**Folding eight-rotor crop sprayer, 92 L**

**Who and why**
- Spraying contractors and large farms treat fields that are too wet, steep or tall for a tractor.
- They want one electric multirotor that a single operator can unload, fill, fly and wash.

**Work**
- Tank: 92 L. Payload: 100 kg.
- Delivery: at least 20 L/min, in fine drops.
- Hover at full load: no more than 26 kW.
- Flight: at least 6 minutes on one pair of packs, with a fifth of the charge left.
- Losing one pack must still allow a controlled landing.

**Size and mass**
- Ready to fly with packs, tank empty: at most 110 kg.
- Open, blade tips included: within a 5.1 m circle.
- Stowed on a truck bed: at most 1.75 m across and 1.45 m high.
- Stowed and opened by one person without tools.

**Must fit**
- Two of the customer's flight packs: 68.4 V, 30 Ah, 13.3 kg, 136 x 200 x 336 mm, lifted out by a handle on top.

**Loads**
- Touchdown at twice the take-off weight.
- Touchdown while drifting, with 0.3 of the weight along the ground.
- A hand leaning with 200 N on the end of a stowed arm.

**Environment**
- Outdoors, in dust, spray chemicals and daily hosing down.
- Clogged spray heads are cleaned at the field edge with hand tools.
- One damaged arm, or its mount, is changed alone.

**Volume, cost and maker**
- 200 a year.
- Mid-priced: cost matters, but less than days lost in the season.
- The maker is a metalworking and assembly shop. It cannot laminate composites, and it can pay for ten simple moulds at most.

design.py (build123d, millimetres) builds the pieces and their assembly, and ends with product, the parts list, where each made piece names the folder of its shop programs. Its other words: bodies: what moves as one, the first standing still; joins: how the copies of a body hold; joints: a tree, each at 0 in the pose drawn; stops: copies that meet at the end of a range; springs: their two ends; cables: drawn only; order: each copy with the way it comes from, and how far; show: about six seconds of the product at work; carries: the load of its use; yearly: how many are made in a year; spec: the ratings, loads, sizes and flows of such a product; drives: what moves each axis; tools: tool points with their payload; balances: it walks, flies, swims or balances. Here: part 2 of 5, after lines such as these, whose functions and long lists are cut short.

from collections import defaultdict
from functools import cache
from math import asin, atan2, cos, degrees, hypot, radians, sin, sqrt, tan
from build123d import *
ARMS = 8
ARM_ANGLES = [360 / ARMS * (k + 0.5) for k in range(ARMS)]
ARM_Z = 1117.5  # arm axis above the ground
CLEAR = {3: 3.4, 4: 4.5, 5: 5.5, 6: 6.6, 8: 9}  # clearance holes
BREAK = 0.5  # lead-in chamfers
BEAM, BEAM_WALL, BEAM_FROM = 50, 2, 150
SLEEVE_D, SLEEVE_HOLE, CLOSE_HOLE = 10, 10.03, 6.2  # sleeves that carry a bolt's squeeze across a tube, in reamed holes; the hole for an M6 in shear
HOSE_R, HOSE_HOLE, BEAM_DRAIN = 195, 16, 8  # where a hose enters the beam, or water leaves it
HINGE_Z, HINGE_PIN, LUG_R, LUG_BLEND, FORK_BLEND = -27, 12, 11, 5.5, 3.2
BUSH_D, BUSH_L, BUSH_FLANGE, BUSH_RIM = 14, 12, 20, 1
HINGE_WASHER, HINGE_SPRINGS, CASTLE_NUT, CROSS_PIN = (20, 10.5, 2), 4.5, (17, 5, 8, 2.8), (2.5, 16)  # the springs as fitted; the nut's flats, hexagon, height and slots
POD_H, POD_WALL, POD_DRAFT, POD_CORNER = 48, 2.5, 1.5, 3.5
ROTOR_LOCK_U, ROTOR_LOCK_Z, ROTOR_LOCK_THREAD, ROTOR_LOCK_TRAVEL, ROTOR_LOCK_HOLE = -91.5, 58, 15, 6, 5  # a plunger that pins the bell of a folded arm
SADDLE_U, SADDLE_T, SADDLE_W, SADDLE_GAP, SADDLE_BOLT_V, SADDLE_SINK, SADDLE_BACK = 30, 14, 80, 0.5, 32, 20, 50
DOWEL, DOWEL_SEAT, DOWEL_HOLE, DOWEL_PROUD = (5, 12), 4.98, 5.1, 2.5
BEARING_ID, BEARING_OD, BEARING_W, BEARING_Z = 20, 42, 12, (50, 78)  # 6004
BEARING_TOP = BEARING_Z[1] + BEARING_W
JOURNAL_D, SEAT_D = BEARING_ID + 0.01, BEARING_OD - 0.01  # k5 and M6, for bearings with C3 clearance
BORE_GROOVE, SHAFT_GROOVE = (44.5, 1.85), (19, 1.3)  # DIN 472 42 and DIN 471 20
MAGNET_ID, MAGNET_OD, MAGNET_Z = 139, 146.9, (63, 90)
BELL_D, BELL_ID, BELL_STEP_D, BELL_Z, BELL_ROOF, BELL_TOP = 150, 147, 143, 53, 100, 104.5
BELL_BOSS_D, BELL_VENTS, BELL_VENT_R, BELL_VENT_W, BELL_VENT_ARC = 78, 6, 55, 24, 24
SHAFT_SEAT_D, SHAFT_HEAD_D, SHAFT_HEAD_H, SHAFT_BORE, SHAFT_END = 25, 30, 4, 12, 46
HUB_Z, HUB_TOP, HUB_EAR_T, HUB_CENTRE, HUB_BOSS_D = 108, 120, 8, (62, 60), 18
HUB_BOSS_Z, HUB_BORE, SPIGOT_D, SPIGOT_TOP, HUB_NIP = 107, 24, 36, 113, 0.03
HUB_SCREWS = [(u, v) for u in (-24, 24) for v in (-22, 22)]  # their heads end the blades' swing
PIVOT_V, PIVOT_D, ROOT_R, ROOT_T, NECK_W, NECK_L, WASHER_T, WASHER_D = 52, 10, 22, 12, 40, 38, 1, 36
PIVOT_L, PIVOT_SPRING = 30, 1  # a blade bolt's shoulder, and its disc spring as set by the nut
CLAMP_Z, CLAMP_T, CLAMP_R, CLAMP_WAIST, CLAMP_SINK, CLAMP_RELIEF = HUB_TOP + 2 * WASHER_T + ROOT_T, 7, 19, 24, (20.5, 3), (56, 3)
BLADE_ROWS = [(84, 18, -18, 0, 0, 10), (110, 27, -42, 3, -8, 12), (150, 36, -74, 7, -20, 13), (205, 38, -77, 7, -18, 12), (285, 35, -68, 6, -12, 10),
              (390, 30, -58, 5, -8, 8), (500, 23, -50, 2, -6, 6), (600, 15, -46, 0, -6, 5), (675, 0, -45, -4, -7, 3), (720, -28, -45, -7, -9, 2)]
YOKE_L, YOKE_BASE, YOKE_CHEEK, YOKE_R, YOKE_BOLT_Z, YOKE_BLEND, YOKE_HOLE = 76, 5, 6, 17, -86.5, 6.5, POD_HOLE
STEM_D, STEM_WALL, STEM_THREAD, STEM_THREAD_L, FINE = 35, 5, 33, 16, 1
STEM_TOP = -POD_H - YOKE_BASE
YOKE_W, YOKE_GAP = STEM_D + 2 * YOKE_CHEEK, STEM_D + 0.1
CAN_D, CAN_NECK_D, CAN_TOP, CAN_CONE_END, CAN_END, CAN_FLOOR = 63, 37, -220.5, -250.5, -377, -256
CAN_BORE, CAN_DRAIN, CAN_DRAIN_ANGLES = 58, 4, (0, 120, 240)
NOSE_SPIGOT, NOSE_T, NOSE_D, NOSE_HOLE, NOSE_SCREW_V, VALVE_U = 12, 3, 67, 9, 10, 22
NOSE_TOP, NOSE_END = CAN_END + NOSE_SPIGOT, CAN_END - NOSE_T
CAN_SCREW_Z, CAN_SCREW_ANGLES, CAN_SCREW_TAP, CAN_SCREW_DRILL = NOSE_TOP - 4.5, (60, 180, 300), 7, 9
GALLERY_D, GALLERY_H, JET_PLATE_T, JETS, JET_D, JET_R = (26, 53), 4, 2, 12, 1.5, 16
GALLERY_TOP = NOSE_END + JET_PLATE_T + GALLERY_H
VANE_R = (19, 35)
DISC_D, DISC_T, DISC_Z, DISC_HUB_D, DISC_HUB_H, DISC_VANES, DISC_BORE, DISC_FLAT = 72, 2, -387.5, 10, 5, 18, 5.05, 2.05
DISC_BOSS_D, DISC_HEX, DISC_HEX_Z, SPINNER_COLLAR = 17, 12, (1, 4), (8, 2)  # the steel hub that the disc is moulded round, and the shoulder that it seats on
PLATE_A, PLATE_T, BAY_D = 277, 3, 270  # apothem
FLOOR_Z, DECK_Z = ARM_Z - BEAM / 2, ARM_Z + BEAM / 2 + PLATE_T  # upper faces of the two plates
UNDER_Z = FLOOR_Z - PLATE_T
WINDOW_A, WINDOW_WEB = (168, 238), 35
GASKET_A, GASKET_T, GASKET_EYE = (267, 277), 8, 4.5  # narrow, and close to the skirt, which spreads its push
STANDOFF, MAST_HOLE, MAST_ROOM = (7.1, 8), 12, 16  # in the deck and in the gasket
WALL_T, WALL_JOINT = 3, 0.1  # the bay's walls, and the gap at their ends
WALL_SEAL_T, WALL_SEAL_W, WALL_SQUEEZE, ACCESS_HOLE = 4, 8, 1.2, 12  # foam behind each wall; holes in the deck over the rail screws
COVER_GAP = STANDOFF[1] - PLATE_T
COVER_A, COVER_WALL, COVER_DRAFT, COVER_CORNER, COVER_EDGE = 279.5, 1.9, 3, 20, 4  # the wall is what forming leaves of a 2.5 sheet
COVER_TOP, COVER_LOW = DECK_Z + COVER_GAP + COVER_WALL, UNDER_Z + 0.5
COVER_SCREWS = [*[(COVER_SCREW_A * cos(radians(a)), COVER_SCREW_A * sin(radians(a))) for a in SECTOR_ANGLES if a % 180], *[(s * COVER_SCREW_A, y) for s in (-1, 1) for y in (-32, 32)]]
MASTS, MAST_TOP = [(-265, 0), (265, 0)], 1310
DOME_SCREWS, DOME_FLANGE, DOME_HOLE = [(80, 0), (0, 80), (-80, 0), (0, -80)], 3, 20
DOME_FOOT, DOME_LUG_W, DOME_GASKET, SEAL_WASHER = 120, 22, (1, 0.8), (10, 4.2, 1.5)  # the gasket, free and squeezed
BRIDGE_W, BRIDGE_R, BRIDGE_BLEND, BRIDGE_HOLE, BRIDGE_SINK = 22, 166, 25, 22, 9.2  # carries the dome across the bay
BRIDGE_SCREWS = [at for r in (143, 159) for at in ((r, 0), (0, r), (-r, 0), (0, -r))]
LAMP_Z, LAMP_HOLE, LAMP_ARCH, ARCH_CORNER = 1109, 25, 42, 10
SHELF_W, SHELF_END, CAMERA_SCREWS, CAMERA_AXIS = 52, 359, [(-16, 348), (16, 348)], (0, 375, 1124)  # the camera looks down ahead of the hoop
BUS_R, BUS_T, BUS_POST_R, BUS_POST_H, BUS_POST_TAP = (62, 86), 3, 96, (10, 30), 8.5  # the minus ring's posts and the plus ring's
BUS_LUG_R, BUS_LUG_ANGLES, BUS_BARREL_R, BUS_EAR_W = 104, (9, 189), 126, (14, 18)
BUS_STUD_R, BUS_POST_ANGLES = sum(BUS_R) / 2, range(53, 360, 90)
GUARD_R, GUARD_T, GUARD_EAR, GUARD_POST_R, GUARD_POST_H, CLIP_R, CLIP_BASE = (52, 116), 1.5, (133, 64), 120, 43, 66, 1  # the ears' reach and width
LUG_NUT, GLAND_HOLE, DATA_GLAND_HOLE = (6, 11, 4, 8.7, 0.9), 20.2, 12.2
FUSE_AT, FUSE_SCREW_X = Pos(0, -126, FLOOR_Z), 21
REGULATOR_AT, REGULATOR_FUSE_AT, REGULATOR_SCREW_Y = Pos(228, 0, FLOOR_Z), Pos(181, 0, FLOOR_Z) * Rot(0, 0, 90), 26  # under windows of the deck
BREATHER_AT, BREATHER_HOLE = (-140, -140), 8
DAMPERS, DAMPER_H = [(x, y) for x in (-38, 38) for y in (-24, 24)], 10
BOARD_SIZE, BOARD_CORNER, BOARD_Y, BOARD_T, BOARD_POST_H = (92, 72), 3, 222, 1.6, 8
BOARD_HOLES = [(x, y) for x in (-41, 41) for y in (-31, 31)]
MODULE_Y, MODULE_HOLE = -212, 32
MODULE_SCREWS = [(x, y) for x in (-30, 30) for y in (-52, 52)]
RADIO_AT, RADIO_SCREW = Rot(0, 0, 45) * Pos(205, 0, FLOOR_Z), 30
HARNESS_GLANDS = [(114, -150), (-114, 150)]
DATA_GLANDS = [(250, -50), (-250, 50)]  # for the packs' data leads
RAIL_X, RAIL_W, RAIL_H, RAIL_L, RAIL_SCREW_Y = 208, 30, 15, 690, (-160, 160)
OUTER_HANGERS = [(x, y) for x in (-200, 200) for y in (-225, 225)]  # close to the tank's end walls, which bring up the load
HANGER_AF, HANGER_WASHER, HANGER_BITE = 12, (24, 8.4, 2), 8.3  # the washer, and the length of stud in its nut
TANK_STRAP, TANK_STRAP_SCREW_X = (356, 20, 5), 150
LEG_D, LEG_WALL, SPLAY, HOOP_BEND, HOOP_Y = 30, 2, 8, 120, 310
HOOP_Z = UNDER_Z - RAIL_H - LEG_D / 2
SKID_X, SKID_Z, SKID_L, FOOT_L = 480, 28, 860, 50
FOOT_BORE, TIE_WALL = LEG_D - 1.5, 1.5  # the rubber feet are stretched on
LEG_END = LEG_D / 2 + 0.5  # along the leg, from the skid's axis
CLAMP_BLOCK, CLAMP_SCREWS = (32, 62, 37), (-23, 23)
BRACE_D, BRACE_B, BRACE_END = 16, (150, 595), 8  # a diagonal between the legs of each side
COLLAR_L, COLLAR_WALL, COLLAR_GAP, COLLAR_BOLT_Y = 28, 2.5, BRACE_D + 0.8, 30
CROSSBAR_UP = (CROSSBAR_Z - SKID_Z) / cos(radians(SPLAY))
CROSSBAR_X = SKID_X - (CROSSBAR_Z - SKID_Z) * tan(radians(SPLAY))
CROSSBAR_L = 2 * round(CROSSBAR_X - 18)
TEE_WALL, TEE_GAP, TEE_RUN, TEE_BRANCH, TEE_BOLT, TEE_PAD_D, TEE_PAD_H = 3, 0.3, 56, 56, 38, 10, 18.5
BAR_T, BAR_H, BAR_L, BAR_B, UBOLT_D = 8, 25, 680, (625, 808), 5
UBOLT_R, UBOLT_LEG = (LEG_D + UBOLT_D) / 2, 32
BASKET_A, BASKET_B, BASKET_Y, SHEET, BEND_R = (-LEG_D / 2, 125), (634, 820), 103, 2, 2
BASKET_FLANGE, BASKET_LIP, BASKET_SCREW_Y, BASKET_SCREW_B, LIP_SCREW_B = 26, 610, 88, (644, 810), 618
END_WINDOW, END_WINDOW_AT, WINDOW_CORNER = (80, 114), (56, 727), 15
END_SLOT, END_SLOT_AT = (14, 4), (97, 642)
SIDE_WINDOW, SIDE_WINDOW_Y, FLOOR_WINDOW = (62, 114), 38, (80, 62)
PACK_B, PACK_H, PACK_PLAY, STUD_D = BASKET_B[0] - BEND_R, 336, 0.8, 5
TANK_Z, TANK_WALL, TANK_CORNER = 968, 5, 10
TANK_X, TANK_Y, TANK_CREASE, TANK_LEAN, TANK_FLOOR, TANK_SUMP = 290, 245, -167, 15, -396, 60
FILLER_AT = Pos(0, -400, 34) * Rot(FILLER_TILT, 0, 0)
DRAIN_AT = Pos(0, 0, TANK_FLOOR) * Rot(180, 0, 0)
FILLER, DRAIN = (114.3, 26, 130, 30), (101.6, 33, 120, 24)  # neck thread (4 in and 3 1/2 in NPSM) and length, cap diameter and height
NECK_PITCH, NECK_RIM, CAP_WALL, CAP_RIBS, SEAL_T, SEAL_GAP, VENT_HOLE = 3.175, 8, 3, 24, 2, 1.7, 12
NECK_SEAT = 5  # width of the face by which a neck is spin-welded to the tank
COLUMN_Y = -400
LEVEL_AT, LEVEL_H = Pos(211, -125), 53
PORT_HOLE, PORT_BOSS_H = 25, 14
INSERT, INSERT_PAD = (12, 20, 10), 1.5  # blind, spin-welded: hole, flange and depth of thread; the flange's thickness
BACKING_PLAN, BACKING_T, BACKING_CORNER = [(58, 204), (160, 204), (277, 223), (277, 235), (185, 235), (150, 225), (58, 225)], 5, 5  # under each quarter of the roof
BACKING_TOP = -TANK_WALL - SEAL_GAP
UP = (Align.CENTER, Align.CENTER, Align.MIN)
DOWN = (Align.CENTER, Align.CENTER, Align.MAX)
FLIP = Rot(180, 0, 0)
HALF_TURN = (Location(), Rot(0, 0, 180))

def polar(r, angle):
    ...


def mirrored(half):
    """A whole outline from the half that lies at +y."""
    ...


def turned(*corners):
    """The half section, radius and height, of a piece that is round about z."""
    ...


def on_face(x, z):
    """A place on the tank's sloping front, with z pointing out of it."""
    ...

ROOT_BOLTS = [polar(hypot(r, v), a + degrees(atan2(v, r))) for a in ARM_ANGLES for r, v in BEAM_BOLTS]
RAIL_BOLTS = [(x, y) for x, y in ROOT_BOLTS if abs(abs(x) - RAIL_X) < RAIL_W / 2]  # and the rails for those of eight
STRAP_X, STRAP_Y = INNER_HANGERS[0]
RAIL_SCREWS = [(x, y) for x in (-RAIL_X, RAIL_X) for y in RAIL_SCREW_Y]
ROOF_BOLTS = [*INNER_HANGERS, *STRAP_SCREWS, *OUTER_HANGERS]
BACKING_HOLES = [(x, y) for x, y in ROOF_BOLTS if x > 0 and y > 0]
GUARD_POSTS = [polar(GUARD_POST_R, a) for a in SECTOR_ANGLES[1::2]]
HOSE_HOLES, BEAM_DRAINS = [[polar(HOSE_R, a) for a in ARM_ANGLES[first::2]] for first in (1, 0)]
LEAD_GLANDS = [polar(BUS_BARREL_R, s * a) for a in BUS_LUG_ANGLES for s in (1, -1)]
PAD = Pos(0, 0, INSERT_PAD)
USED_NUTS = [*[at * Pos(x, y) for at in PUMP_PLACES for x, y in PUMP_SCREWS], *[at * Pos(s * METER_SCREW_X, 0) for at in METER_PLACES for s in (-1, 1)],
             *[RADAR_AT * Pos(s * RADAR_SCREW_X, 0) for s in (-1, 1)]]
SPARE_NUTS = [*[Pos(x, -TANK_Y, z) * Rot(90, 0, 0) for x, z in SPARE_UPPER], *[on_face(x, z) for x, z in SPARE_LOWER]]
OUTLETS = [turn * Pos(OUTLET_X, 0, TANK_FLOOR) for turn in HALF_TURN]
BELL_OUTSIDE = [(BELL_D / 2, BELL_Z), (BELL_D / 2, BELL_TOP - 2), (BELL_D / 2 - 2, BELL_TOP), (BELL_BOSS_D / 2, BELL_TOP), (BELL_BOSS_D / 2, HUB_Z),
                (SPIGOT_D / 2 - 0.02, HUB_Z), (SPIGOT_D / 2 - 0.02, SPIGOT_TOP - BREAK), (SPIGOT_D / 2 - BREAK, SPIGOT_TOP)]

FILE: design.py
BELL_INSIDE = [(SHAFT_SEAT_D / 2, SPIGOT_TOP), (SHAFT_SEAT_D / 2, BELL_ROOF), (BELL_STEP_D / 2, BELL_ROOF), (BELL_STEP_D / 2, MAGNET_Z[1]), (BELL_ID / 2, MAGNET_Z[1]),
               (BELL_ID / 2, BELL_Z + BREAK), (BELL_ID / 2 + BREAK, BELL_Z)]


@cache
def make_motor_bell():
    with BuildPart() as bell:
        revolve(turned(*BELL_OUTSIDE, *BELL_INSIDE), Axis.Z)
        with BuildSketch(Plane.XY.offset(BELL_ROOF)):
            with BuildLine(mode=Mode.PRIVATE):
                arc = CenterArc((0, 0), BELL_VENT_R, -BELL_VENT_ARC / 2, BELL_VENT_ARC)
            with PolarLocations(0, BELL_VENTS, 90):  # each blade bolt's nut stands in a vent
                SlotArc(arc, BELL_VENT_W)
            with Locations(*HUB_SCREWS):
                Circle(2.5)
        extrude(amount=HUB_Z - BELL_ROOF, mode=Mode.SUBTRACT)
        with Locations((0, 0, ROTOR_LOCK_Z)):  # the rotor lock finds either hole when the hub lies across the arm
            Cylinder(ROTOR_LOCK_HOLE / 2, 2 * BELL_D, rotation=(0, 90, 0), mode=Mode.SUBTRACT)
    return bell.part


SHAFT_TOP, SHAFT_PRESS = SPIGOT_TOP + SHAFT_HEAD_H, SHAFT_SEAT_D + 0.05
SHAFT_OUTSIDE = [(JOURNAL_D / 2 - BREAK, SHAFT_END), (JOURNAL_D / 2, SHAFT_END + BREAK), (JOURNAL_D / 2, BEARING_TOP), (SHAFT_PRESS / 2 - BREAK, BEARING_TOP),
                 (SHAFT_PRESS / 2, BEARING_TOP + 2 * BREAK), (SHAFT_PRESS / 2, SPIGOT_TOP), (SHAFT_HEAD_D / 2, SPIGOT_TOP), (SHAFT_HEAD_D / 2, SHAFT_TOP - BREAK), (SHAFT_HEAD_D / 2 - BREAK, SHAFT_TOP)]


@cache
def make_motor_shaft():
    """Pressed into the bell over 13 mm; the hub clamps its head on the bell's spigot. Shoulder and circlip take the thrust either way up."""
    with BuildPart() as shaft:
        revolve(turned(*SHAFT_OUTSIDE, (SHAFT_BORE / 2, SHAFT_TOP), (SHAFT_BORE / 2, SHAFT_END)), Axis.Z)
        with BuildSketch(Plane.XY.offset(BEARING_Z[0])):
            Circle(BEARING_ID)
            Circle(SHAFT_GROOVE[0] / 2, mode=Mode.SUBTRACT)
        extrude(amount=-SHAFT_GROOVE[1], mode=Mode.SUBTRACT)
    return shaft.part


@cache
def make_rotor_hub():
    with BuildPart() as hub:
        with BuildSketch(Plane.XY.offset(HUB_Z)) as plan:
            SlotCenterToCenter(2 * PIVOT_V, 2 * ROOT_R, rotation=90)
            RectangleRounded(*HUB_CENTRE, 3)
            fillet([v for v in plan.vertices() if abs(abs(v.X) - ROOT_R) < 0.01 and abs(v.Y) < PIVOT_V - 1], 5.5)
        extrude(amount=HUB_TOP - HUB_Z)
        with BuildSketch(Plane.XY.offset(HUB_Z)):  # the ears are thinned round their bosses
            Rectangle(4 * ROOT_R, 4 * PIVOT_V)
            Rectangle(4 * ROOT_R, HUB_CENTRE[1] + 2, mode=Mode.SUBTRACT)
            with Locations((0, -PIVOT_V), (0, PIVOT_V)):
                Circle(HUB_BOSS_D / 2, mode=Mode.SUBTRACT)
        extrude(amount=HUB_TOP - HUB_Z - HUB_EAR_T, mode=Mode.SUBTRACT)
        with Locations((0, -PIVOT_V, HUB_BOSS_Z), (0, PIVOT_V, HUB_BOSS_Z)):
            Cylinder(HUB_BOSS_D / 2, HUB_Z - HUB_BOSS_Z, align=UP)
        with Locations(Pos(0, 0, HUB_Z) * FLIP):
            CounterBoreHole(HUB_BORE / 2, SPIGOT_D / 2, SHAFT_TOP - HUB_NIP - HUB_Z)
        with Locations((0, 0, HUB_TOP)):
            with Locations(*HUB_SCREWS):
                Hole(CLEAR[5] / 2)
            with Locations((0, -PIVOT_V), (0, PIVOT_V)):
                Hole(PIVOT_D / 2)
    return hub.part


@cache
def make_blade_clamp():
    """Ties the two blade bolts, which fit it and the hub closely: each takes its 6 kN in double shear."""
    with BuildPart() as clamp:
        with BuildSketch(Plane.XY.offset(CLAMP_Z)) as plan:
            Rectangle(CLAMP_WAIST, 2 * PIVOT_V)
            with Locations((0, -PIVOT_V), (0, PIVOT_V)):
                Circle(CLAMP_R)
            fillet([v for v in plan.vertices() if abs(abs(v.X) - CLAMP_WAIST / 2) < 0.01], 12)
        extrude(amount=CLAMP_T)
        with Locations((0, 0, CLAMP_Z)):
            Box(4 * CLAMP_R, *CLAMP_RELIEF, align=UP, mode=Mode.SUBTRACT)
        with Locations((0, -PIVOT_V, CLAMP_Z + CLAMP_T), (0, PIVOT_V, CLAMP_Z + CLAMP_T)):
            CounterBoreHole(PIVOT_D / 2, CLAMP_SINK[0] / 2, CLAMP_SINK[1])
    return clamp.part


def aerofoil(hand, radius, lead, trail, lead_z, trail_z, thick):
    """A blade's section, cambered, with a round nose and a blunt tail."""
    nose, chord = Vector(-hand * lead, radius - PIVOT_V, lead_z), Vector(hand * (lead - trail), 0, trail_z - lead_z)
    camber = 0.03 * (lead - trail) * (radius > BLADE_ROWS[0][0])
    stations = [(1, 0.05), (0.75, 0.27), (0.5, 0.44), (0.28, 0.5), (0.1, 0.39), (0.02, 0.2)]  # share of the chord, and of the thickness
    spot = lambda s, t: nose + chord * s + Vector(0, 0, 4 * camber * s * (1 - s) + t * thick)
    points = [*[spot(s, t) for s, t in stations], nose, *[spot(s, -t) for s, t in reversed(stations)]]
    return Face(Wire([Edge.make_spline(points, parameters=list(range(len(points)))), Edge.make_line(points[-1], points[0])]))


def blade(hand):
    """Origin on the pivot, span along y; hand 1 turns anticlockwise from above."""
    with BuildPart() as wing:
        with BuildSketch():
            Circle(ROOT_R)
            Rectangle(NECK_W, NECK_L, align=(Align.CENTER, Align.MIN))
            Circle(PIVOT_D / 2 + 0.05, mode=Mode.SUBTRACT)
        extrude(amount=ROOT_T / 2, both=True)
        loft([aerofoil(hand, *row) for row in BLADE_ROWS])
    return wing.part


@cache
def make_upper_blade():
    return blade(1)


@cache
def make_lower_blade():
    return blade(-1)


# ================================================================ atomiser
@cache
def make_atomiser_yoke():
    with BuildPart() as yoke:
        with BuildSketch(Plane.XZ) as side:
            with Locations((0, -POD_H)):
                Rectangle(YOKE_L, YOKE_BASE, align=(Align.CENTER, Align.MAX))
                Rectangle(2 * YOKE_R, -POD_H - YOKE_BOLT_Z, align=(Align.CENTER, Align.MAX))
            fillet([v for v in side.vertices() if abs(abs(v.X) - YOKE_R) < 0.01 and abs(v.Y - STEM_TOP) < 0.01], YOKE_BLEND)
            with Locations((0, YOKE_BOLT_Z)):
                Circle(YOKE_R)
                Circle(CLOSE_HOLE / 2, mode=Mode.SUBTRACT)
        extrude(amount=YOKE_W / 2, both=True)
        with Locations((0, 0, STEM_TOP)):
            Box(YOKE_L, YOKE_GAP, 4 * YOKE_R, align=DOWN, mode=Mode.SUBTRACT)
        Hole(YOKE_HOLE / 2)
        with Locations((-SADDLE_U, 0), (SADDLE_U, 0)):
            Hole(CLEAR[6] / 2)
    return yoke.part


RELIEF_W = 2.5  # of the fine thread
STEM_END = CAN_TOP - STEM_THREAD_L


@cache
def make_atomiser_stem():
    r, bore, root = STEM_THREAD / 2, STEM_D / 2 - STEM_WALL, STEM_THREAD / 2 - 0.75 * FINE
    with BuildPart() as stem:
        revolve(turned((bore, STEM_TOP), (STEM_D / 2, STEM_TOP), (STEM_D / 2, CAN_TOP), (root, CAN_TOP), (root, CAN_TOP - RELIEF_W), (r, CAN_TOP - RELIEF_W),
                       (r, STEM_END + FINE), (r - FINE, STEM_END), (bore, STEM_END)), Axis.Z)
        with Locations((0, 0, YOKE_BOLT_Z)):
            Cylinder(3, 2 * STEM_D, rotation=(90, 0, 0), mode=Mode.SUBTRACT)
    return stem.part


CAN_OUTSIDE = [(CAN_NECK_D / 2, CAN_TOP), (CAN_D / 2, CAN_CONE_END), (CAN_D / 2, CAN_END)]
CAN_THREAD_END = STEM_END - 2


def round_can(r, z, angles):
    """Places round the atomiser, with z pointing outward."""
    return [Rot(0, 0, angle) * Pos(r, 0, z) * Rot(0, 90, 0) for angle in angles]


CAN_HOLES = [(round_can(CAN_D / 2, CAN_SCREW_Z, CAN_SCREW_ANGLES), CLEAR[3]), (round_can(CAN_D / 2, NOSE_TOP + CAN_DRAIN / 2, CAN_DRAIN_ANGLES), CAN_DRAIN)]
NOSE_FIT = CAN_BORE - 0.1


@cache
def make_atomiser_housing():
    """Three holes drain it, level with the nose."""
    with BuildPart() as housing:
        revolve(turned(*CAN_OUTSIDE, (CAN_BORE / 2, CAN_END), (CAN_BORE / 2, CAN_FLOOR), ((STEM_THREAD - FINE) / 2, CAN_FLOOR), ((STEM_THREAD - FINE) / 2, CAN_THREAD_END),
                       (STEM_THREAD / 2, CAN_THREAD_END), (STEM_THREAD / 2, CAN_TOP)), Axis.Z)
        for spots, d in CAN_HOLES:
            with Locations(*spots):
                Cylinder(d / 2, CAN_D / 4, mode=Mode.SUBTRACT)
    return housing.part


NOSE_OUTSIDE = [(NOSE_FIT / 2 - BREAK, NOSE_TOP), (NOSE_FIT / 2, NOSE_TOP - BREAK), (NOSE_FIT / 2, CAN_END), (CAN_D / 2, CAN_END), (NOSE_D / 2, NOSE_END + BREAK), (NOSE_D / 2, NOSE_END)]


@cache
def make_atomiser_nose():
    """Carries the motor and the valve, and comes straight out with them for cleaning. The valve feeds the ring gallery in its underside."""
    with BuildPart() as nose:
        revolve(turned((NOSE_HOLE / 2, NOSE_TOP), *NOSE_OUTSIDE, (GALLERY_D[1] / 2, NOSE_END), (GALLERY_D[1] / 2, GALLERY_TOP), (NOSE_HOLE / 2, GALLERY_TOP)), Axis.Z)
        with Locations((0, -NOSE_SCREW_V, NOSE_TOP), (0, NOSE_SCREW_V, NOSE_TOP)):
            Hole(CLEAR[3] / 2)
        with Locations((VALVE_U, 0, NOSE_TOP)):
            Hole(4)
        with Locations(*round_can(NOSE_FIT / 2, CAN_SCREW_Z, CAN_SCREW_ANGLES)):
            Hole(1.5, CAN_SCREW_TAP)
            Hole(1.25, CAN_SCREW_DRILL)
    return nose.part


JET_SPOTS, JET_FIT = [polar(JET_R, 360 / JETS * (n + 0.5)) for n in range(JETS)], GALLERY_D[1] - 0.06


@cache
def make_jet_plate():
    """Closes the gallery. Its twelve jets share 6 L/min evenly at 0.3 bar, and fall on the disc inside the vanes."""
    floor = NOSE_END + JET_PLATE_T
    with BuildPart() as plate:
        revolve(turned((NOSE_HOLE / 2, NOSE_END), (JET_FIT / 2, NOSE_END), (JET_FIT / 2, floor), (GALLERY_D[0] / 2, floor), (GALLERY_D[0] / 2, GALLERY_TOP), (NOSE_HOLE / 2, GALLERY_TOP)), Axis.Z)
        with Locations((0, 0, GALLERY_TOP)):
            with Locations(*JET_SPOTS):
                Hole(JET_D / 2)
            with Locations((0, -NOSE_SCREW_V), (0, NOSE_SCREW_V)):
                Hole(CLEAR[3] / 2)
    return plate.part


@cache
def hub_blank():
    with BuildPart() as hub:
        Cylinder(DISC_HUB_D / 2, DISC_HUB_H, align=UP)
        with BuildSketch(Plane.XY.offset(DISC_HEX_Z[0])):
            RegularPolygon(DISC_HEX / 2, 6, major_radius=False)
        extrude(amount=DISC_HEX_Z[1] - DISC_HEX_Z[0])
        fillet(hub.edges().filter_by(GeomType.CIRCLE).sort_by(Axis.Z)[-2], 0.4)
    return hub.part


def disc_bore():
    with BuildSketch() as bore:
        Circle(DISC_BORE / 2)
        with Locations((DISC_FLAT, 0)):
            Rectangle(DISC_BORE, DISC_BORE, align=(Align.MIN, Align.CENTER), mode=Mode.SUBTRACT)
    return bore.sketch


@cache
def make_disc_hub():
    """The nut clamps it on the shaft's shoulder, steel on steel, and a flat keys it. Its hexagon passes the 0.3 N m to the disc at 2 MPa."""
    with BuildPart() as hub:
        add(hub_blank())
        extrude(disc_bore(), DISC_HUB_H, mode=Mode.SUBTRACT)
    return hub.part


@cache
def make_atomiser_disc():
    """Vanes fling the liquid off the rim."""
    with BuildPart() as disc:
        Cylinder(DISC_D / 2, DISC_T, align=UP)
        Cylinder(DISC_BOSS_D / 2, DISC_HUB_H, align=UP)
        fillet(disc.edges(Select.NEW).filter_by_position(Axis.Z, DISC_T - 0.1, DISC_T + 0.1), 1)
        with PolarLocations(sum(VANE_R) / 2, DISC_VANES):
            Box(VANE_R[1] - VANE_R[0], 1.2, DISC_T + 2.5, align=UP)
        add(hub_blank(), mode=Mode.SUBTRACT)
    return disc.part


# ================================================================ centre frame
def octagon(apothem, corner):
    with BuildSketch() as outline:
        RegularPolygon(apothem, ARMS, major_radius=False, rotation=ARM_ANGLES[0])
        fillet(outline.vertices(), corner)
    return outline.sketch


TOP_DRILLED = [(ROOT_BOLTS, CLOSE_HOLE), (COVER_SCREWS, STANDOFF[0]), (MASTS, MAST_HOLE)]


@cache
def make_top_plate():
    with BuildPart() as plate:
        with BuildSketch(mode=Mode.PRIVATE) as window:
            Polygon(*mirrored([(a, a * tan(radians(ARM_ANGLES[0])) - WINDOW_WEB) for a in WINDOW_A]), align=None)
            fillet(window.vertices(), 6)
        with BuildSketch():
            add(octagon(PLATE_A, 10))
            Circle(BAY_D / 2, mode=Mode.SUBTRACT)
            with PolarLocations(0, ARMS):
                add(window.sketch, mode=Mode.SUBTRACT)
            for spots, d in (*TOP_DRILLED, (BRIDGE_SCREWS, 4), (RAIL_SCREWS, ACCESS_HOLE)):
                with Locations(*spots):
                    Circle(d / 2, mode=Mode.SUBTRACT)
        extrude(amount=PLATE_T)
    return plate.part


FUSE_PLACES, REGULATOR_PLACES = [FUSE_AT, *[turn * REGULATOR_FUSE_AT for turn in HALF_TURN]], [turn * REGULATOR_AT for turn in HALF_TURN]
UNIT_LUGS = [(RADIO_AT, (0, RADIO_SCREW)), *[(at, (FUSE_SCREW_X, 0)) for at in FUSE_PLACES], *[(at, (0, REGULATOR_SCREW_Y)) for at in REGULATOR_PLACES]]
UNIT_SCREWS = [tuple((at * turn * Pos(*lug)).position)[:2] for at, lug in UNIT_LUGS for turn in HALF_TURN]
FLOOR_TAPPED = [*DAMPERS, *UNIT_SCREWS, *[(x, MODULE_Y + y) for x, y in MODULE_SCREWS]]  # M3
BUS_POSTS, BOARD_POSTS = [[polar(BUS_POST_R, side * a) for a in BUS_POST_ANGLES] for side in (1, -1)], [(x, BOARD_Y + y) for x, y in BOARD_HOLES]


@cache
def make_bottom_plate():
    with BuildPart() as plate:
        with BuildSketch():
            add(octagon(PLATE_A, 10))
            with Locations((0, SHELF_END)):
                RectangleRounded(SHELF_W, SHELF_END - PLATE_A + 10, 5, align=(Align.CENTER, Align.MAX))
            for spots, d in ((ROOT_BOLTS, CLOSE_HOLE), (RAIL_SCREWS, CLEAR[6]), (LEAD_GLANDS + HARNESS_GLANDS, GLAND_HOLE), (HOSE_HOLES, HOSE_HOLE), (BEAM_DRAINS, BEAM_DRAIN),
                             ([BREATHER_AT], BREATHER_HOLE), (DATA_GLANDS, DATA_GLAND_HOLE), ([(0, MODULE_Y)], MODULE_HOLE), (sum(BUS_POSTS, GUARD_POSTS), CLEAR[4]),
                             (CAMERA_SCREWS + BOARD_POSTS, CLEAR[3]), (FLOOR_TAPPED, 3)):
                with Locations(*spots):
                    Circle(d / 2, mode=Mode.SUBTRACT)
        extrude(amount=PLATE_T)
    return plate.part


WALL_A, WALL_MITRE = PLATE_A - WALL_T / 2, ARM_ANGLES[0]
WALL_HALF = WALL_A * tan(radians(WALL_MITRE)) - BEAM / 2 / cos(radians(WALL_MITRE)) - WALL_JOINT


@cache
def make_bay_wall():
    """Closes the bay between two beams; +y is its outside."""
    flare = WALL_T / 2 * tan(radians(WALL_MITRE))
    with BuildPart() as wall:
        with BuildSketch():
            Polygon((flare - WALL_HALF, -WALL_T / 2), (WALL_HALF - flare, -WALL_T / 2), (WALL_HALF + flare, WALL_T / 2), (-WALL_HALF - flare, WALL_T / 2), align=None)
        extrude(amount=BEAM / 2, both=True)
    return wall.part


@cache
def make_lamp_wall():
    with BuildPart() as wall:
        add(make_bay_wall())
        with Locations((0, 0, LAMP_Z - ARM_Z)):
            Cylinder(LAMP_HOLE / 2, 2 * WALL_T, rotation=(90, 0, 0), mode=Mode.SUBTRACT)
    return wall.part


@cache
def make_wall_seal():
    """Stuck behind a wall, it presses on both beams and on the deck, which so come off without it. It lies flat, y up from the floor."""
    half = WALL_HALF - WALL_T / 2 * tan(radians(WALL_MITRE)) + 3 * WALL_JOINT
    with BuildPart() as seal:
        with BuildSketch():
            Rectangle(2 * half, BEAM + WALL_SQUEEZE, align=(Align.CENTER, Align.MIN))
            RectangleRounded(2 * (half - WALL_SEAL_W), 2 * (BEAM + WALL_SQUEEZE - WALL_SEAL_W), 4, mode=Mode.SUBTRACT)
        extrude(amount=WALL_SEAL_T)
    return seal.part


@cache
def make_cover_gasket():
    """Soft foam, squeezed from 8 to 5 between cover and deck; eyes round the standoffs and masts locate it."""
    eyes = (COVER_SCREWS, CLEAR[8]), (MASTS, MAST_ROOM)
    with BuildPart() as gasket:
        with BuildSketch():
            add(octagon(GASKET_A[1], 20))
            add(octagon(GASKET_A[0], 10), mode=Mode.SUBTRACT)
            for grow, mode in ((GASKET_EYE, Mode.ADD), (0, Mode.SUBTRACT)):
                for spots, d in eyes:
                    with Locations(*spots):
                        Circle(d / 2 + grow, mode=mode)
            add(octagon(GASKET_A[1], 20), mode=Mode.INTERSECT)
        extrude(amount=GASKET_T)
    return gasket.part


@cache
def make_radar_bridge():
    """Screwed to the deck, it fills the gap under the cover and takes the dome's screws. The dome sinks 0.03 on it, and bounces above the blades' 80 Hz."""
    with BuildPart() as bridge:
        with BuildSketch() as plan:
            with PolarLocations(0, 2, angular_range=180):
                RectangleRounded(2 * BRIDGE_R, BRIDGE_W, 5)
            fillet([v for v in plan.vertices() if hypot(v.X, v.Y) < BRIDGE_W], BRIDGE_BLEND)
            Circle(BRIDGE_HOLE / 2, mode=Mode.SUBTRACT)
        extrude(amount=COVER_GAP)
        with Locations((0, 0, COVER_GAP)):
            with Locations(*DOME_SCREWS):
                Hole(2)
            with Locations(*BRIDGE_SCREWS):
                CounterSinkHole(CLEAR[4] / 2, BRIDGE_SINK / 2, counter_sink_angle=90)
    return bridge.part


def dome_foot():
    with BuildSketch() as foot:
        Circle(DOME_FOOT / 2)
        for angle in (0, 90):
            SlotCenterToCenter(2 * DOME_SCREWS[0][0], DOME_LUG_W, rotation=angle)
        with Locations(*DOME_SCREWS):
            Circle(CLEAR[4] / 2, mode=Mode.SUBTRACT)
    return foot.sketch

@cache
def make_radar_gasket():
    """Seals the cover's holes for the dome's lead and screws."""
    with BuildPart() as gasket:
        extrude(dome_foot(), DOME_GASKET[0])
        Hole(DOME_FOOT / 2 - 10)
    return gasket.part


@cache
def make_bus_guard():
    """Lies over every live stud, lug and fuse of the bus; the signal leads run on top of it."""
    reach, wide = GUARD_EAR
    with BuildPart() as guard:
        with BuildSketch() as plan:
            Rectangle(2 * reach, wide)
            Circle(reach, mode=Mode.INTERSECT)
            Circle(GUARD_R[1])
            with Locations(*GUARD_POSTS):
                Circle(9)
            fillet([v for v in plan.vertices() if abs(v.Y) > wide / 4], 3)
            with Locations(*GUARD_POSTS):
                Circle(CLEAR[4] / 2, mode=Mode.SUBTRACT)
            Circle(GUARD_R[0], mode=Mode.SUBTRACT)
        extrude(amount=GUARD_T)
    return guard.part


COVER_H = COVER_TOP - COVER_LOW
NOTCH_W, NOTCH_TOP, SHELF_NOTCH = BEAM + 2, ARM_Z + BEAM / 2 + 0.5 - COVER_LOW, FLOOR_Z + 0.5 - COVER_LOW


@cache
def cover_form(wall):
    """The forming tool's shape, grown by wall; its rim lies on z = 0."""
    spread = (COVER_H - COVER_WALL) * tan(radians(COVER_DRAFT))
    with BuildPart() as form:
        extrude(octagon(COVER_A + spread + wall, COVER_CORNER + wall), COVER_H - COVER_WALL + wall, taper=COVER_DRAFT)
        fillet(form.edges().group_by(Axis.Z)[-1], COVER_EDGE + wall)
    return form.part


@cache
def make_cover():
    with BuildPart() as cover:
        add(cover_form(COVER_WALL))
        add(cover_form(0), mode=Mode.SUBTRACT)
        with PolarLocations(COVER_A + COVER_CORNER, ARMS, ARM_ANGLES[0]):
            Box(NOTCH_W, NOTCH_W, NOTCH_TOP, align=UP, mode=Mode.SUBTRACT)
        with Locations((0, COVER_A)):
            Box(SHELF_W + 2, SHELF_W, SHELF_NOTCH, align=UP, mode=Mode.SUBTRACT)
        with BuildSketch(Plane.XZ.offset(COVER_A)):
            with Locations((0, LAMP_Z - COVER_LOW + LAMP_ARCH / 2)):
                RectangleRounded(LAMP_ARCH, 2 * LAMP_ARCH, ARCH_CORNER, align=(Align.CENTER, Align.MAX))
        extrude(amount=LAMP_ARCH / 2, both=True, mode=Mode.SUBTRACT)
        for spots, d in (([*COVER_SCREWS, *DOME_SCREWS], CLEAR[4]), (MASTS, CLEAR[8]), ([(0, 0)], DOME_HOLE)):
            with Locations(*spots):
                Hole(d / 2)
    return cover.part


@cache
def make_busbar():
    """One pole of the 68 V bus. The plus ring is the minus ring turned over, so that their ears stand apart."""
    with BuildPart() as bar:
        with BuildSketch():
            Circle(BUS_R[1])
            Circle(BUS_R[0], mode=Mode.SUBTRACT)
            for r, angles, wide, d in zip((BUS_POST_R, BUS_LUG_R), (BUS_POST_ANGLES, BUS_LUG_ANGLES), BUS_EAR_W, (CLEAR[4], LUG_NUT[3])):
                for angle in angles:
                    SlotCenterPoint(polar((r + BUS_STUD_R) / 2, angle), polar(r, angle), wide)
                    with Locations(polar(r, angle)):
                        Circle(d / 2, mode=Mode.SUBTRACT)
            with PolarLocations(BUS_STUD_R, ARMS, ARM_ANGLES[0]):
                Circle(STUD_D / 2, mode=Mode.SUBTRACT)
        extrude(amount=BUS_T / 2, both=True)
    return bar.part


@cache
def make_hub_board():
    with BuildPart() as board:
        with BuildSketch():
            RectangleRounded(*BOARD_SIZE, BOARD_CORNER)
            with Locations(*BOARD_HOLES):
                Circle(1.6, mode=Mode.SUBTRACT)
        extrude(amount=BOARD_T)
    return board.part


RAIL_TAPPED = [*[(0, y) for y in RAIL_SCREW_Y], *[(x - RAIL_X, y) for x, y in RAIL_BOLTS if x > 0], *[(0, s * HOOP_Y + y) for s in (-1, 1) for y in CLAMP_SCREWS]]
RAIL_CLEAR = [(x - RAIL_X, y) for x, y in OUTER_HANGERS if x > 0]


@cache
def make_frame_rail():
    """Carries the hoops and the outer tank hangers; its top lies on z = 0."""
    with BuildPart() as rail:
        Box(RAIL_W, RAIL_L, RAIL_H, align=DOWN)
        with Locations(*RAIL_TAPPED):
            Hole(3)
        with Locations(*RAIL_CLEAR):
            Hole(CLEAR[6] / 2)
    return rail.part


INNER_HANGER_L, OUTER_HANGER_L = UNDER_Z - TANK_Z - TANK_STRAP[2], UNDER_Z - RAIL_H - TANK_Z - HANGER_WASHER[2]
INNER_STUD, OUTER_STUD = [seat - BACKING_TOP + BACKING_T + HANGER_BITE for seat in (TANK_STRAP[2], HANGER_WASHER[2])]
HANGER_TAP, HANGER_DRILL, HANGER_THREAD = 16, 21, 13
STRAP_HOLES = [s * x for s in (-1, 1) for x in (STRAP_X, TANK_STRAP_SCREW_X)]


@cache
def make_tank_strap():
    """Lies along an end wall under two hangers; the roof is clamped between it and two backing bars."""
    with BuildPart() as strap:
        Box(*TANK_STRAP, align=UP)
        with Locations(*[(x, 0) for x in STRAP_HOLES]):
            Hole(CLEAR[8] / 2)
    return strap.part


def backing(thick):
    with BuildPart() as bar:
        with BuildSketch() as plan:
            Polygon(*BACKING_PLAN, align=None)
            fillet(plan.vertices(), BACKING_CORNER)
            with Locations(*BACKING_HOLES):
                Circle(CLEAR[8] / 2, mode=Mode.SUBTRACT)
        extrude(amount=thick / 2, both=True)
    return bar.part


@cache
def make_backing_bar():
    """Inside the tank, along an end wall and out to the corner: the roof rests on it. Three cap nuts are welded under it all round, so no thread leads to the liquid."""
    return backing(BACKING_T)


@cache
def make_backing_gasket():
    """The tank's weight adds to its squeeze."""
    return backing(SEAL_T)


def hanger(length, stud):
    """Hexagon post: an M8 stud through the tank's roof, run in with thread lock to 3 N m; M6 from the frame."""
    with BuildPart() as post:
        with BuildSketch():
            RegularPolygon(HANGER_AF / 2, 6, major_radius=False)
        extrude(amount=length)
        revolve(turned((0, 0), (4, 0), (4, 1 - stud), (3, -stud), (0, -stud)), Axis.Z)
        with Locations((0, 0, length)):
            Hole(3, HANGER_TAP)
            Hole(2.5, HANGER_DRILL)
    return post.part


@cache
def make_outer_hanger():
    return hanger(OUTER_HANGER_L, OUTER_STUD)


@cache
def make_inner_hanger():
    return hanger(INNER_HANGER_L, INNER_STUD)


# ================================================================ landing gear and baskets
SHOULDER_X = SKID_X - (HOOP_Z - SKID_Z) * tan(radians(SPLAY))


def on_leg(b):
    """The point of a leg's axis that lies b above the skid."""
    return Vector(SKID_X - b * sin(radians(SPLAY)), 0, SKID_Z + b * cos(radians(SPLAY)))


@cache
def make_hoop():
    foot = on_leg(LEG_END)
    with BuildPart() as hoop:
        with BuildLine() as path:
            FilletPolyline(foot, (SHOULDER_X, 0, HOOP_Z), (-SHOULDER_X, 0, HOOP_Z), (-foot.X, 0, foot.Z), radius=HOOP_BEND)
        with BuildSketch(Plane(foot, z_dir=on_leg(1) - on_leg(0))):
            Circle(LEG_D / 2)
            Circle(LEG_D / 2 - LEG_WALL, mode=Mode.SUBTRACT)
        sweep(path=path.line)
        for turn in HALF_TURN:
            with Locations(turn * Pos(on_leg(CROSSBAR_UP)) * Rot(90, 0, 0), turn * Pos(on_leg(TEE_BOLT)) * Rot(0, 90 - SPLAY, 0)):
                Cylinder(CLEAR[5] / 2, 2 * LEG_D, mode=Mode.SUBTRACT)
    return hoop.part


def hoop_clamp_outline():
    """Origin on the hoop's axis; the block stops short of the rail, so that its screws squeeze the tube."""
    top, half, low = LEG_D / 2 - 0.5, CLAMP_BLOCK[1] / 2, LEG_D / 2 - CLAMP_BLOCK[2]
    with BuildSketch() as outline:
        with Locations((0, (top + low) / 2)):
            RectangleRounded(2 * half, top - low, 2)
        Circle(LEG_D / 2, mode=Mode.SUBTRACT)
        Rectangle(LEG_D, LEG_D, align=(Align.CENTER, Align.MIN), mode=Mode.SUBTRACT)
    return outline.sketch


@cache
def make_hoop_clamp():
    with BuildPart() as clamp:
        extrude(Plane.YZ * hoop_clamp_outline(), CLAMP_BLOCK[0] / 2, both=True)
        with Locations(*[(0, y) for y in CLAMP_SCREWS]):
            Hole(CLEAR[6] / 2)
    return clamp.part


BRACE_RUN, BRACE_RISE = 2 * (HOOP_Y - COLLAR_BOLT_Y), BRACE_B[1] - BRACE_B[0]
BRACE_PITCH, COLLAR_W = round(hypot(BRACE_RUN, BRACE_RISE), 1), COLLAR_GAP + 2 * COLLAR_WALL


def collar_outline():
    with BuildSketch() as outline:
        Circle(LEG_D / 2 + COLLAR_WALL)
        Rectangle(COLLAR_W, COLLAR_BOLT_Y + BRACE_END, align=(Align.CENTER, Align.MIN))
        Circle(LEG_D / 2, mode=Mode.SUBTRACT)
        Rectangle(COLLAR_GAP, 2 * COLLAR_BOLT_Y, align=(Align.CENTER, Align.MIN), mode=Mode.SUBTRACT)
    return outline.sketch


@cache
def make_brace_collar():
    """One bolt draws it shut on the leg and pins the brace between its ears."""
    with BuildPart() as collar:
        extrude(collar_outline(), COLLAR_L / 2, both=True)
        with Locations((0, COLLAR_BOLT_Y)):
            Cylinder(CLEAR[5] / 2, 2 * COLLAR_W, rotation=(0, 90, 0), mode=Mode.SUBTRACT)
    return collar.part


@cache
def make_brace():
    with BuildPart() as brace:
        with BuildSketch(Plane.XZ):
            Circle(BRACE_D / 2)
            Circle(BRACE_D / 2 - TIE_WALL, mode=Mode.SUBTRACT)
        extrude(amount=BRACE_PITCH / 2 + BRACE_END, both=True)
        with Locations((0, -BRACE_PITCH / 2), (0, BRACE_PITCH / 2)):
            Cylinder(CLEAR[5] / 2, 2 * BRACE_D, rotation=(0, 90, 0), mode=Mode.SUBTRACT)
    return brace.part


@cache
def make_crossbar():
    with BuildPart() as bar:
        with BuildSketch(Plane.YZ):
            Circle(LEG_D / 2)
            Circle(LEG_D / 2 - TIE_WALL, mode=Mode.SUBTRACT)
        extrude(amount=CROSSBAR_L / 2, both=True)
        with Locations((TEE_BOLT - CROSSBAR_X, 0), (CROSSBAR_X - TEE_BOLT, 0)):
            Cylinder(CLEAR[5] / 2, 2 * LEG_D, rotation=(90, 0, 0), mode=Mode.SUBTRACT)
    return bar.part


@cache
def make_skid():
    with BuildPart() as skid:
        add(ring(LEG_D, LEG_D - 2 * TIE_WALL, SKID_L))
        with Locations((0, 0, SKID_L / 2 - HOOP_Y), (0, 0, SKID_L / 2 + HOOP_Y)):
            Cylinder(CLEAR[5] / 2, 2 * LEG_D, rotation=(0, 90, 0), mode=Mode.SUBTRACT)
    return skid.part


@cache
def make_skid_sleeve():
    return ring(2 * SKID_Z, FOOT_BORE, FOOT_L)


def tee_pipes(d, lean, past=0):
    """The run lies along x, the branch along y turned by lean; their ends are drafted."""
    with BuildPart() as pipes:
        for angle, back, reach, r in ((0, TEE_RUN / 2, TEE_RUN / 2, d / 2), (90 + lean, 0, TEE_BRANCH, d / 2 + (0.02 if d == LEG_D else -0.05))):
            with BuildPart(mode=Mode.PRIVATE) as pipe:
                with BuildSketch(Plane.YZ.offset(-back - 2 * bool(back))):
                    Circle(r)
                extrude(amount=back + reach + 4)
                for side in (1, -1) if back else (1,):
                    split(bisect_by=Plane((side * (reach + past), 0, 0), z_dir=(side, 0, tan(radians(1)))), keep=Keep.BOTTOM)
            add(Rot(0, 0, angle) * pipe.part)
    return pipes.part


def tee_bolts(lean):
    return [(0, 0), polar(TEE_BOLT, 90 + lean)]


def tee_half(lean):
    """Half of a tee, open toward -z; a bolt through each tube draws two halves together."""
    with BuildPart() as tee:
        add(tee_pipes(LEG_D + 2 * TEE_WALL, lean))
        with Locations(*tee_bolts(lean)):
            Cone(TEE_PAD_D / 2 + 0.6, TEE_PAD_D / 2, TEE_PAD_H, align=UP)
        add(tee_pipes(LEG_D, lean, 1), mode=Mode.SUBTRACT)
        split(bisect_by=Plane.XY.offset(TEE_GAP))
        with Locations(*tee_bolts(lean)):
            Hole(CLEAR[5] / 2)
    return tee.part


@cache
def make_left_tee():
    return tee_half(SPLAY)


@cache
def make_right_tee():
    return tee_half(-SPLAY)


@cache
def make_skid_tee():
    return tee_half(0)


BAR_HOLES = [s * HOOP_Y + t * UBOLT_R for s in (-1, 1) for t in (-1, 1)]
BAR_SCREW_DROP, BAR_SCREWS = BAR_B[0] - LIP_SCREW_B, (-BASKET_SCREW_Y, 0, BASKET_SCREW_Y)


@cache
def make_basket_bar():
    """Spans the two hoops; its outer face lies on x = 0."""
    with BuildPart() as bar:
        Box(BAR_T, BAR_L, BAR_H, align=(Align.MAX, Align.CENTER, Align.CENTER))
        with Locations(Plane.YZ):
            with Locations(*[(y, 0) for y in BAR_HOLES]):
                Hole(CLEAR[5] / 2)
            with Locations(*[(y, -BAR_SCREW_DROP) for y in BAR_SCREWS]):
                Hole(2.5)
    return bar.part


@cache
def make_u_bolt():
    with BuildPart() as bolt:
        with BuildLine() as path:
            Line((-UBOLT_LEG, -UBOLT_R), (0, -UBOLT_R))
            CenterArc((0, 0), UBOLT_R, -90, 180)
            Line((0, UBOLT_R), (-UBOLT_LEG, UBOLT_R))
        with BuildSketch(Plane((-UBOLT_LEG, -UBOLT_R, 0), z_dir=(1, 0, 0))):
            Circle(UBOLT_D / 2)
        sweep(path=path.line)
    return bolt.part


def bent_strip(plane, *corners):
    """The edge of a bent sheet whose middle runs through the corners."""
    with BuildSketch(plane) as edge:
        with BuildLine():
            FilletPolyline(*corners, radius=BEND_R + SHEET / 2)
        trace(line_width=SHEET)
    return edge.sketch


BACK_SCREW_B = BAR_B[1] - BAR_SCREW_DROP


@cache
def make_basket():
    """Back and ends of a battery basket, in a leg's frame."""
    back, front, end = BASKET_A[0] + SHEET / 2, BASKET_A[1] - SHEET / 2, BASKET_Y - SHEET / 2
    with BuildPart() as basket:
        extrude(bent_strip(Plane.XY.offset(BASKET_B[0]), *mirrored([(front, BASKET_Y - BASKET_FLANGE), (front, end), (back, end)])), BASKET_B[1] - BASKET_B[0], dir=(0, 0, 1))
        with BuildSketch(Plane.XZ):
            with Locations(END_WINDOW_AT):
                RectangleRounded(*END_WINDOW, WINDOW_CORNER)
            with Locations(END_SLOT_AT):
                SlotOverall(*END_SLOT)
        extrude(amount=2 * BASKET_Y, both=True, mode=Mode.SUBTRACT)
        with BuildSketch(Plane.YZ):
            with Locations((-SIDE_WINDOW_Y, END_WINDOW_AT[1]), (SIDE_WINDOW_Y, END_WINDOW_AT[1])):
                RectangleRounded(*SIDE_WINDOW, WINDOW_CORNER)
            with Locations(*[(y, BACK_SCREW_B) for y in BAR_SCREWS]):
                Circle(CLEAR[5] / 2)
        extrude(amount=-LEG_D, mode=Mode.SUBTRACT)
        with BuildSketch(Plane.YZ):
            with Locations(*[(s * BASKET_SCREW_Y, b) for s in (-1, 1) for b in BASKET_SCREW_B]):
                Circle(STUD_D / 2)
        extrude(amount=2 * BASKET_A[1], mode=Mode.SUBTRACT)
    return basket.part


@cache
def make_basket_front():
    """Outer wall, floor and the lip that is screwed to the lower bar."""
    back, front, floor = BASKET_A[0] + SHEET / 2, BASKET_A[1] + SHEET / 2, PACK_B - SHEET / 2
    with BuildPart() as tray:
        extrude(bent_strip(Plane.XZ, (front, BASKET_B[1]), (front, floor), (back, floor), (back, BASKET_LIP)), BASKET_Y, both=True)
        with BuildSketch(Plane.YZ):
            with Locations((-SIDE_WINDOW_Y, END_WINDOW_AT[1]), (SIDE_WINDOW_Y, END_WINDOW_AT[1])):
                RectangleRounded(*SIDE_WINDOW, WINDOW_CORNER)
            with Locations(*[(s * BASKET_SCREW_Y, b) for s in (-1, 1) for b in BASKET_SCREW_B], *[(y, LIP_SCREW_B) for y in BAR_SCREWS]):
                Circle(CLEAR[5] / 2)
        extrude(amount=2 * BASKET_A[1], both=True, mode=Mode.SUBTRACT)
        with BuildSketch(Plane.XY.offset(floor)):
            with Locations((END_WINDOW_AT[0], -SIDE_WINDOW_Y), (END_WINDOW_AT[0], SIDE_WINDOW_Y)):
                RectangleRounded(*FLOOR_WINDOW, WINDOW_CORNER)
        extrude(amount=SHEET, both=True, mode=Mode.SUBTRACT)
    return tray.part


# ================================================================ tank
def facet(point, way, dip=0):
    """A face through the point that looks toward way, and down by dip."""
    return Vector(point), Vector(*polar(cos(radians(dip)), way), -sin(radians(dip)))


def both_sides(*faces):
    return [*faces, *[(Vector(-p.X, p.Y, p.Z), Vector(-n.X, n.Y, n.Z)) for p, n in faces]]


def both_ends(*faces):
    return [*faces, *[(Vector(p.X, -p.Y, p.Z), Vector(n.X, -n.Y, n.Z)) for p, n in faces]]


TANK_BODY = [facet((0, 0, 0), 0, -90), facet((0, 0, TANK_FLOOR), 0, 90), *both_sides(facet((TANK_X, 0, 0), 0), facet((TANK_SUMP, 0, TANK_FLOOR), 0, 68)),
             *both_ends(facet((0, -TANK_Y, 0), -90), facet((0, -TANK_Y, TANK_CREASE), -90, TANK_LEAN), facet((0, -TANK_SUMP, TANK_FLOOR), -90, 66),
                        *both_sides(facet((282, -TANK_Y, TANK_CREASE - 6), -45, 21)))]
TANK_COLUMN = [facet((0, 0, -70), 0, -90), facet((0, COLUMN_Y, 0), -90), facet((0, -100, 0), 90), facet((0, COLUMN_Y, -325), -90, 79), *both_sides(facet((60, 0, 0), 0))]
TANK_SPOUT = [(FILLER_AT.position, Plane(FILLER_AT).z_dir), facet((0, -325, 54), 90, -58), facet((0, -215, 0), 90), facet((0, 0, -155), 0, 90), facet((0, -476, 0), -90),
              facet((0, -476, -38), -90, 43), *both_sides(facet((80, 0, 0), 0), facet((80, -425, 0), -33), facet((57, -461, 0), -62), facet((80, 0, 32), 0, -48))]
TANK_BAR = (290, 90, 60)  # carries the two outlets
SWAGE_R, SWAGE_DEPTH = 30, 6  # channels that stiffen the sides and the top
TANK_SWAGES = [Pos(0, y) * wall for y in (-55, 55) for wall in (Pos(TANK_X, 0), Rot(0, -90, 0), Rot(0, 0, 180) * Pos(TANK_X, 0))]
TANK_RIB, TANK_RIB_Z, TANK_RIB_H, TANK_BLEND = (200, 168, 60), -250, 14, 3


def rounded_block(faces, inset):
    """The solid within the faces, with round edges, set in by inset."""
    with BuildPart() as block:
        Box(4 * TANK_X, 4 * TANK_X, 4 * TANK_X)
        for point, normal in faces:
            split(bisect_by=Plane(point - normal * TANK_CORNER, z_dir=normal), keep=Keep.BOTTOM)
        offset(amount=TANK_CORNER - inset, kind=Kind.ARC)
    return block.part


def rounded_box(size, corner, inset):
    with BuildPart() as box:
        Box(*[s - 2 * inset for s in size])
        fillet(box.edges(), corner - inset)
    return box.part


@cache
def tank_form(inset):
    """The mould's room, or with inset the liquid's."""
    lobes = [[rounded_block(TANK_COLUMN, inset), rounded_block(TANK_SPOUT, inset)],
             [on_face(0, TANK_RIB_Z) * Pos(0, 0, TANK_RIB_H - TANK_RIB[2] / 2) * rounded_box(TANK_RIB, 16, inset)],
             [Pos(0, 0, TANK_FLOOR + TANK_BAR[2] / 2) * rounded_box(TANK_BAR, TANK_CORNER, inset)]]
    with BuildPart() as form:
        add(rounded_block(TANK_BODY, inset))
        for parts in lobes:
            before = form.part
            add(parts)
            fillet(new_edges(before, *parts, combined=form.part), TANK_BLEND + inset)
        with Locations(*[at * Pos(SWAGE_R - SWAGE_DEPTH, 0) for at in TANK_SWAGES]):
            Cylinder(SWAGE_R + inset, 4 * TANK_X, mode=Mode.SUBTRACT)
    return form.part


TANK_INSERTS = [*[at * PAD.inverse() for at in USED_NUTS], *SPARE_NUTS]
TANK_MOUTHS = [(FILLER_AT, round(FILLER[0]) - 2 * NECK_SEAT), (DRAIN_AT, round(DRAIN[0]) - 2 * NECK_SEAT)]
TANK_PORTS = [*[at * FLIP for at in OUTLETS], LEVEL_AT]  # the two outlets and the level sensor
TANK_HOLES = [*[(at, INSERT[0]) for at in TANK_INSERTS], *[(at, PORT_HOLE) for at in TANK_PORTS], *[(Pos(x, y), CLEAR[8]) for x, y in ROOF_BOLTS]]


@cache
def make_tank():
    """Its roof rests on four backing bars along the end walls; no weld carries it. Full, its walls bear under 4 MPa."""
    with BuildPart() as tank:
        add(tank_form(0))
        add(tank_form(TANK_WALL), mode=Mode.SUBTRACT)
        for at, d in TANK_MOUTHS + TANK_HOLES:
            with Locations(at):
                Cylinder(d / 2, 3 * TANK_WALL, mode=Mode.SUBTRACT)
    return tank.part


def neck(thread, length, *_):
    """Its spigot finds the tank's mouth; it stands on z = 0."""
    bore, spigot = round(thread) / 2 - NECK_RIM, round(thread) / 2 - NECK_SEAT - 0.2
    return round_part((bore, length), (thread / 2 - 1, length), (thread / 2, length - 1), (thread / 2, 0), (spigot, 0), (spigot, 1 - TANK_WALL), (spigot - 1, -TANK_WALL), (bore, -TANK_WALL))


def make_filler_neck():
    return neck(*FILLER)


def make_drain_neck():
    return neck(*DRAIN)


def cap(thread, _, outside, height):
    """Ribbed screw cap, open toward -z; its ceiling lies on z = 0."""
    skirt = height - CAP_WALL
    with BuildPart() as lid:
        with BuildSketch(Plane.XY.offset(-skirt)):
            Circle(thread / 2 + CAP_WALL + 0.5)
        extrude(amount=height, taper=1)
        with BuildSketch(Plane.XY.offset(-skirt)):
            with PolarLocations(outside / 2 - 3.5, CAP_RIBS):
                RectangleRounded(7, 3.6, 1.2)
        extrude(amount=height - 1, taper=1)
        Cylinder(thread / 2, skirt, align=DOWN, mode=Mode.SUBTRACT)
    return lid.part


@cache
def make_filler_cap():
    with BuildPart() as lid:
        add(cap(*FILLER))
        Hole(VENT_HOLE / 2)
    return lid.part


@cache
def make_drain_cap():
    return cap(*DRAIN)


def neck_seal(thread):
    return ring(round(thread) - 2, round(thread) - 2 * NECK_RIM, SEAL_T)


@cache
def make_filler_seal():
    return neck_seal(FILLER[0])


@cache
def make_drain_seal():
    return neck_seal(DRAIN[0])


# ================================================================ standard parts
CAP_HEAD = {3: (5.5, 3), 4: (7, 4), 5: (8.5, 5), 6: (10, 6), 8: (13, 8)}  # ISO 4762
BUTTON_HEAD = {3: (5.7, 1.65), 4: (7.6, 2.2), 5: (9.5, 2.75), 6: (10.5, 3.3), 8: (14, 4.4)}  # ISO 7380
LOCK_NUT = {3: (5.5, 2.4, 4), 4: (7, 3.2, 5), 5: (8, 4.7, 6.2), 6: (10, 5.2, 7), 8: (13, 6.8, 9.2)}  # ISO 10511: flats, hexagon, height
DOME_NUT = {5: (8, 4, 7.6, 10), 8: (13, 6.4, 12.3, 16)}  # DIN 1587: flats, hexagon, dome, height


@cache
def ring(outside, inside, height):
    with BuildPart() as tube:
        Cylinder(outside / 2, height, align=UP)
        Hole(inside / 2)
    return tube.part


@cache
def round_part(*corners):
    with BuildPart() as part:
        revolve(turned(*corners), Axis.Z)
    return part.part


def screw(d, length, crown, key):
    with BuildPart() as bolt:
        revolve(turned((0, -length), (0.4 * d, -length), (d / 2, 0.1 * d - length), (d / 2, 0), *crown, (0, crown[-1][1])), Axis.Z)
        with BuildSketch(Plane.XY.offset(crown[-1][1])):
            RegularPolygon(key / 2, 6, major_radius=False)
        extrude(amount=-0.55 * crown[-1][1], mode=Mode.SUBTRACT)
    return bolt.part


@cache
def make_cap_screw(d, length):
    head, high = CAP_HEAD[d]
    return screw(d, length, [(head / 2, 0), (head / 2, 0.9 * high), (0.45 * head, high)], 0.8 * d)


@cache
def make_button_screw(d, length):
    head, high = BUTTON_HEAD[d]
    return screw(d, length, [(head / 2, 0), (head / 2, 0.15 * high), (0.42 * head, 0.55 * high), (0.24 * head, high)], 0.62 * d)


@cache
def make_tapping_screw():
    return screw(3.5, 16, [(3.3, 0), (3.3, 1.7), (2.25, 2.9)], 2.5)


@cache
def make_shoulder_screw():
    """ISO 7379, 10 x 30, M8; the shoulder's end lies on z = 0."""
    top, r = PIVOT_L + 7, PIVOT_D / 2 - 0.015
    with BuildPart() as bolt:
        revolve(turned((0, -13), (3.25, -13), (4, -12.25), (4, -2.8), (3.1, -2.8), (3.1, 0), (r, 0), (r, PIVOT_L), (8, PIVOT_L), (8, top - 0.6), (7.4, top), (0, top)), Axis.Z)
        with BuildSketch(Plane.XY.offset(top)):
            RegularPolygon(2.5, 6, major_radius=False)
        extrude(amount=-4.2, mode=Mode.SUBTRACT)
    return bolt.part


@cache
def make_lock_nut(d):
    flats, hexagon, high = LOCK_NUT[d]
    with BuildPart() as nut:
        with BuildSketch():
            RegularPolygon(flats / 2, 6, major_radius=False)
        extrude(amount=hexagon)
        Cylinder(0.47 * flats, high, align=UP)
        Hole(d / 2)
    return nut.part


@cache
def make_dome_nut(d):
    flats, hexagon_h, dome, high = DOME_NUT[d]
    with BuildPart() as nut:
        add(hexagon(flats, 0, hexagon_h, d))
        with Locations((0, 0, high - dome / 2)):
            Sphere(dome / 2, arc_size1=0, align=None)
            Cylinder(dome / 2, high - dome / 2 - hexagon_h, align=DOWN)
        Cylinder(d / 2, 1.2 * d, align=UP, mode=Mode.SUBTRACT)
    return nut.part


def make_countersunk_screw():
    """ISO 10642, M4 x 8; its head's top lies on z = 0."""
    with BuildPart() as bolt:
        revolve(turned((0, -8), (1.6, -8), (2, -7.6), (2, -2.48), (4.48, 0), (0, 0)), Axis.Z)
        with BuildSketch():
            RegularPolygon(1.25, 6, major_radius=False)
        extrude(amount=-1.5, mode=Mode.SUBTRACT)
    return bolt.part


def make_saddle_dowel():
    r, long = DOWEL[0] / 2, DOWEL[1]
    return round_part((0, 0), (r - BREAK, 0), (r, BREAK), (r, long - BREAK), (r - BREAK, long), (0, long))


def make_hinge_bush():
    """The flange's back lies on z = 0."""
    return round_part((HINGE_PIN / 2, BUSH_RIM), (BUSH_FLANGE / 2, BUSH_RIM), (BUSH_FLANGE / 2, 0), (BUSH_D / 2, 0), (BUSH_D / 2, BUSH_RIM - BUSH_L), (HINGE_PIN / 2, BUSH_RIM - BUSH_L))


def make_hinge_springs():
    """Four DIN 2093 A 20, nested: 4.85 high when free. The nut is run up until they are flat, and eased to the next slot."""
    cone = HINGE_SPRINGS - 4 * 1.1
    return round_part((10, 0), (10, HINGE_SPRINGS - cone), (5.1, HINGE_SPRINGS), (5.1, cone))
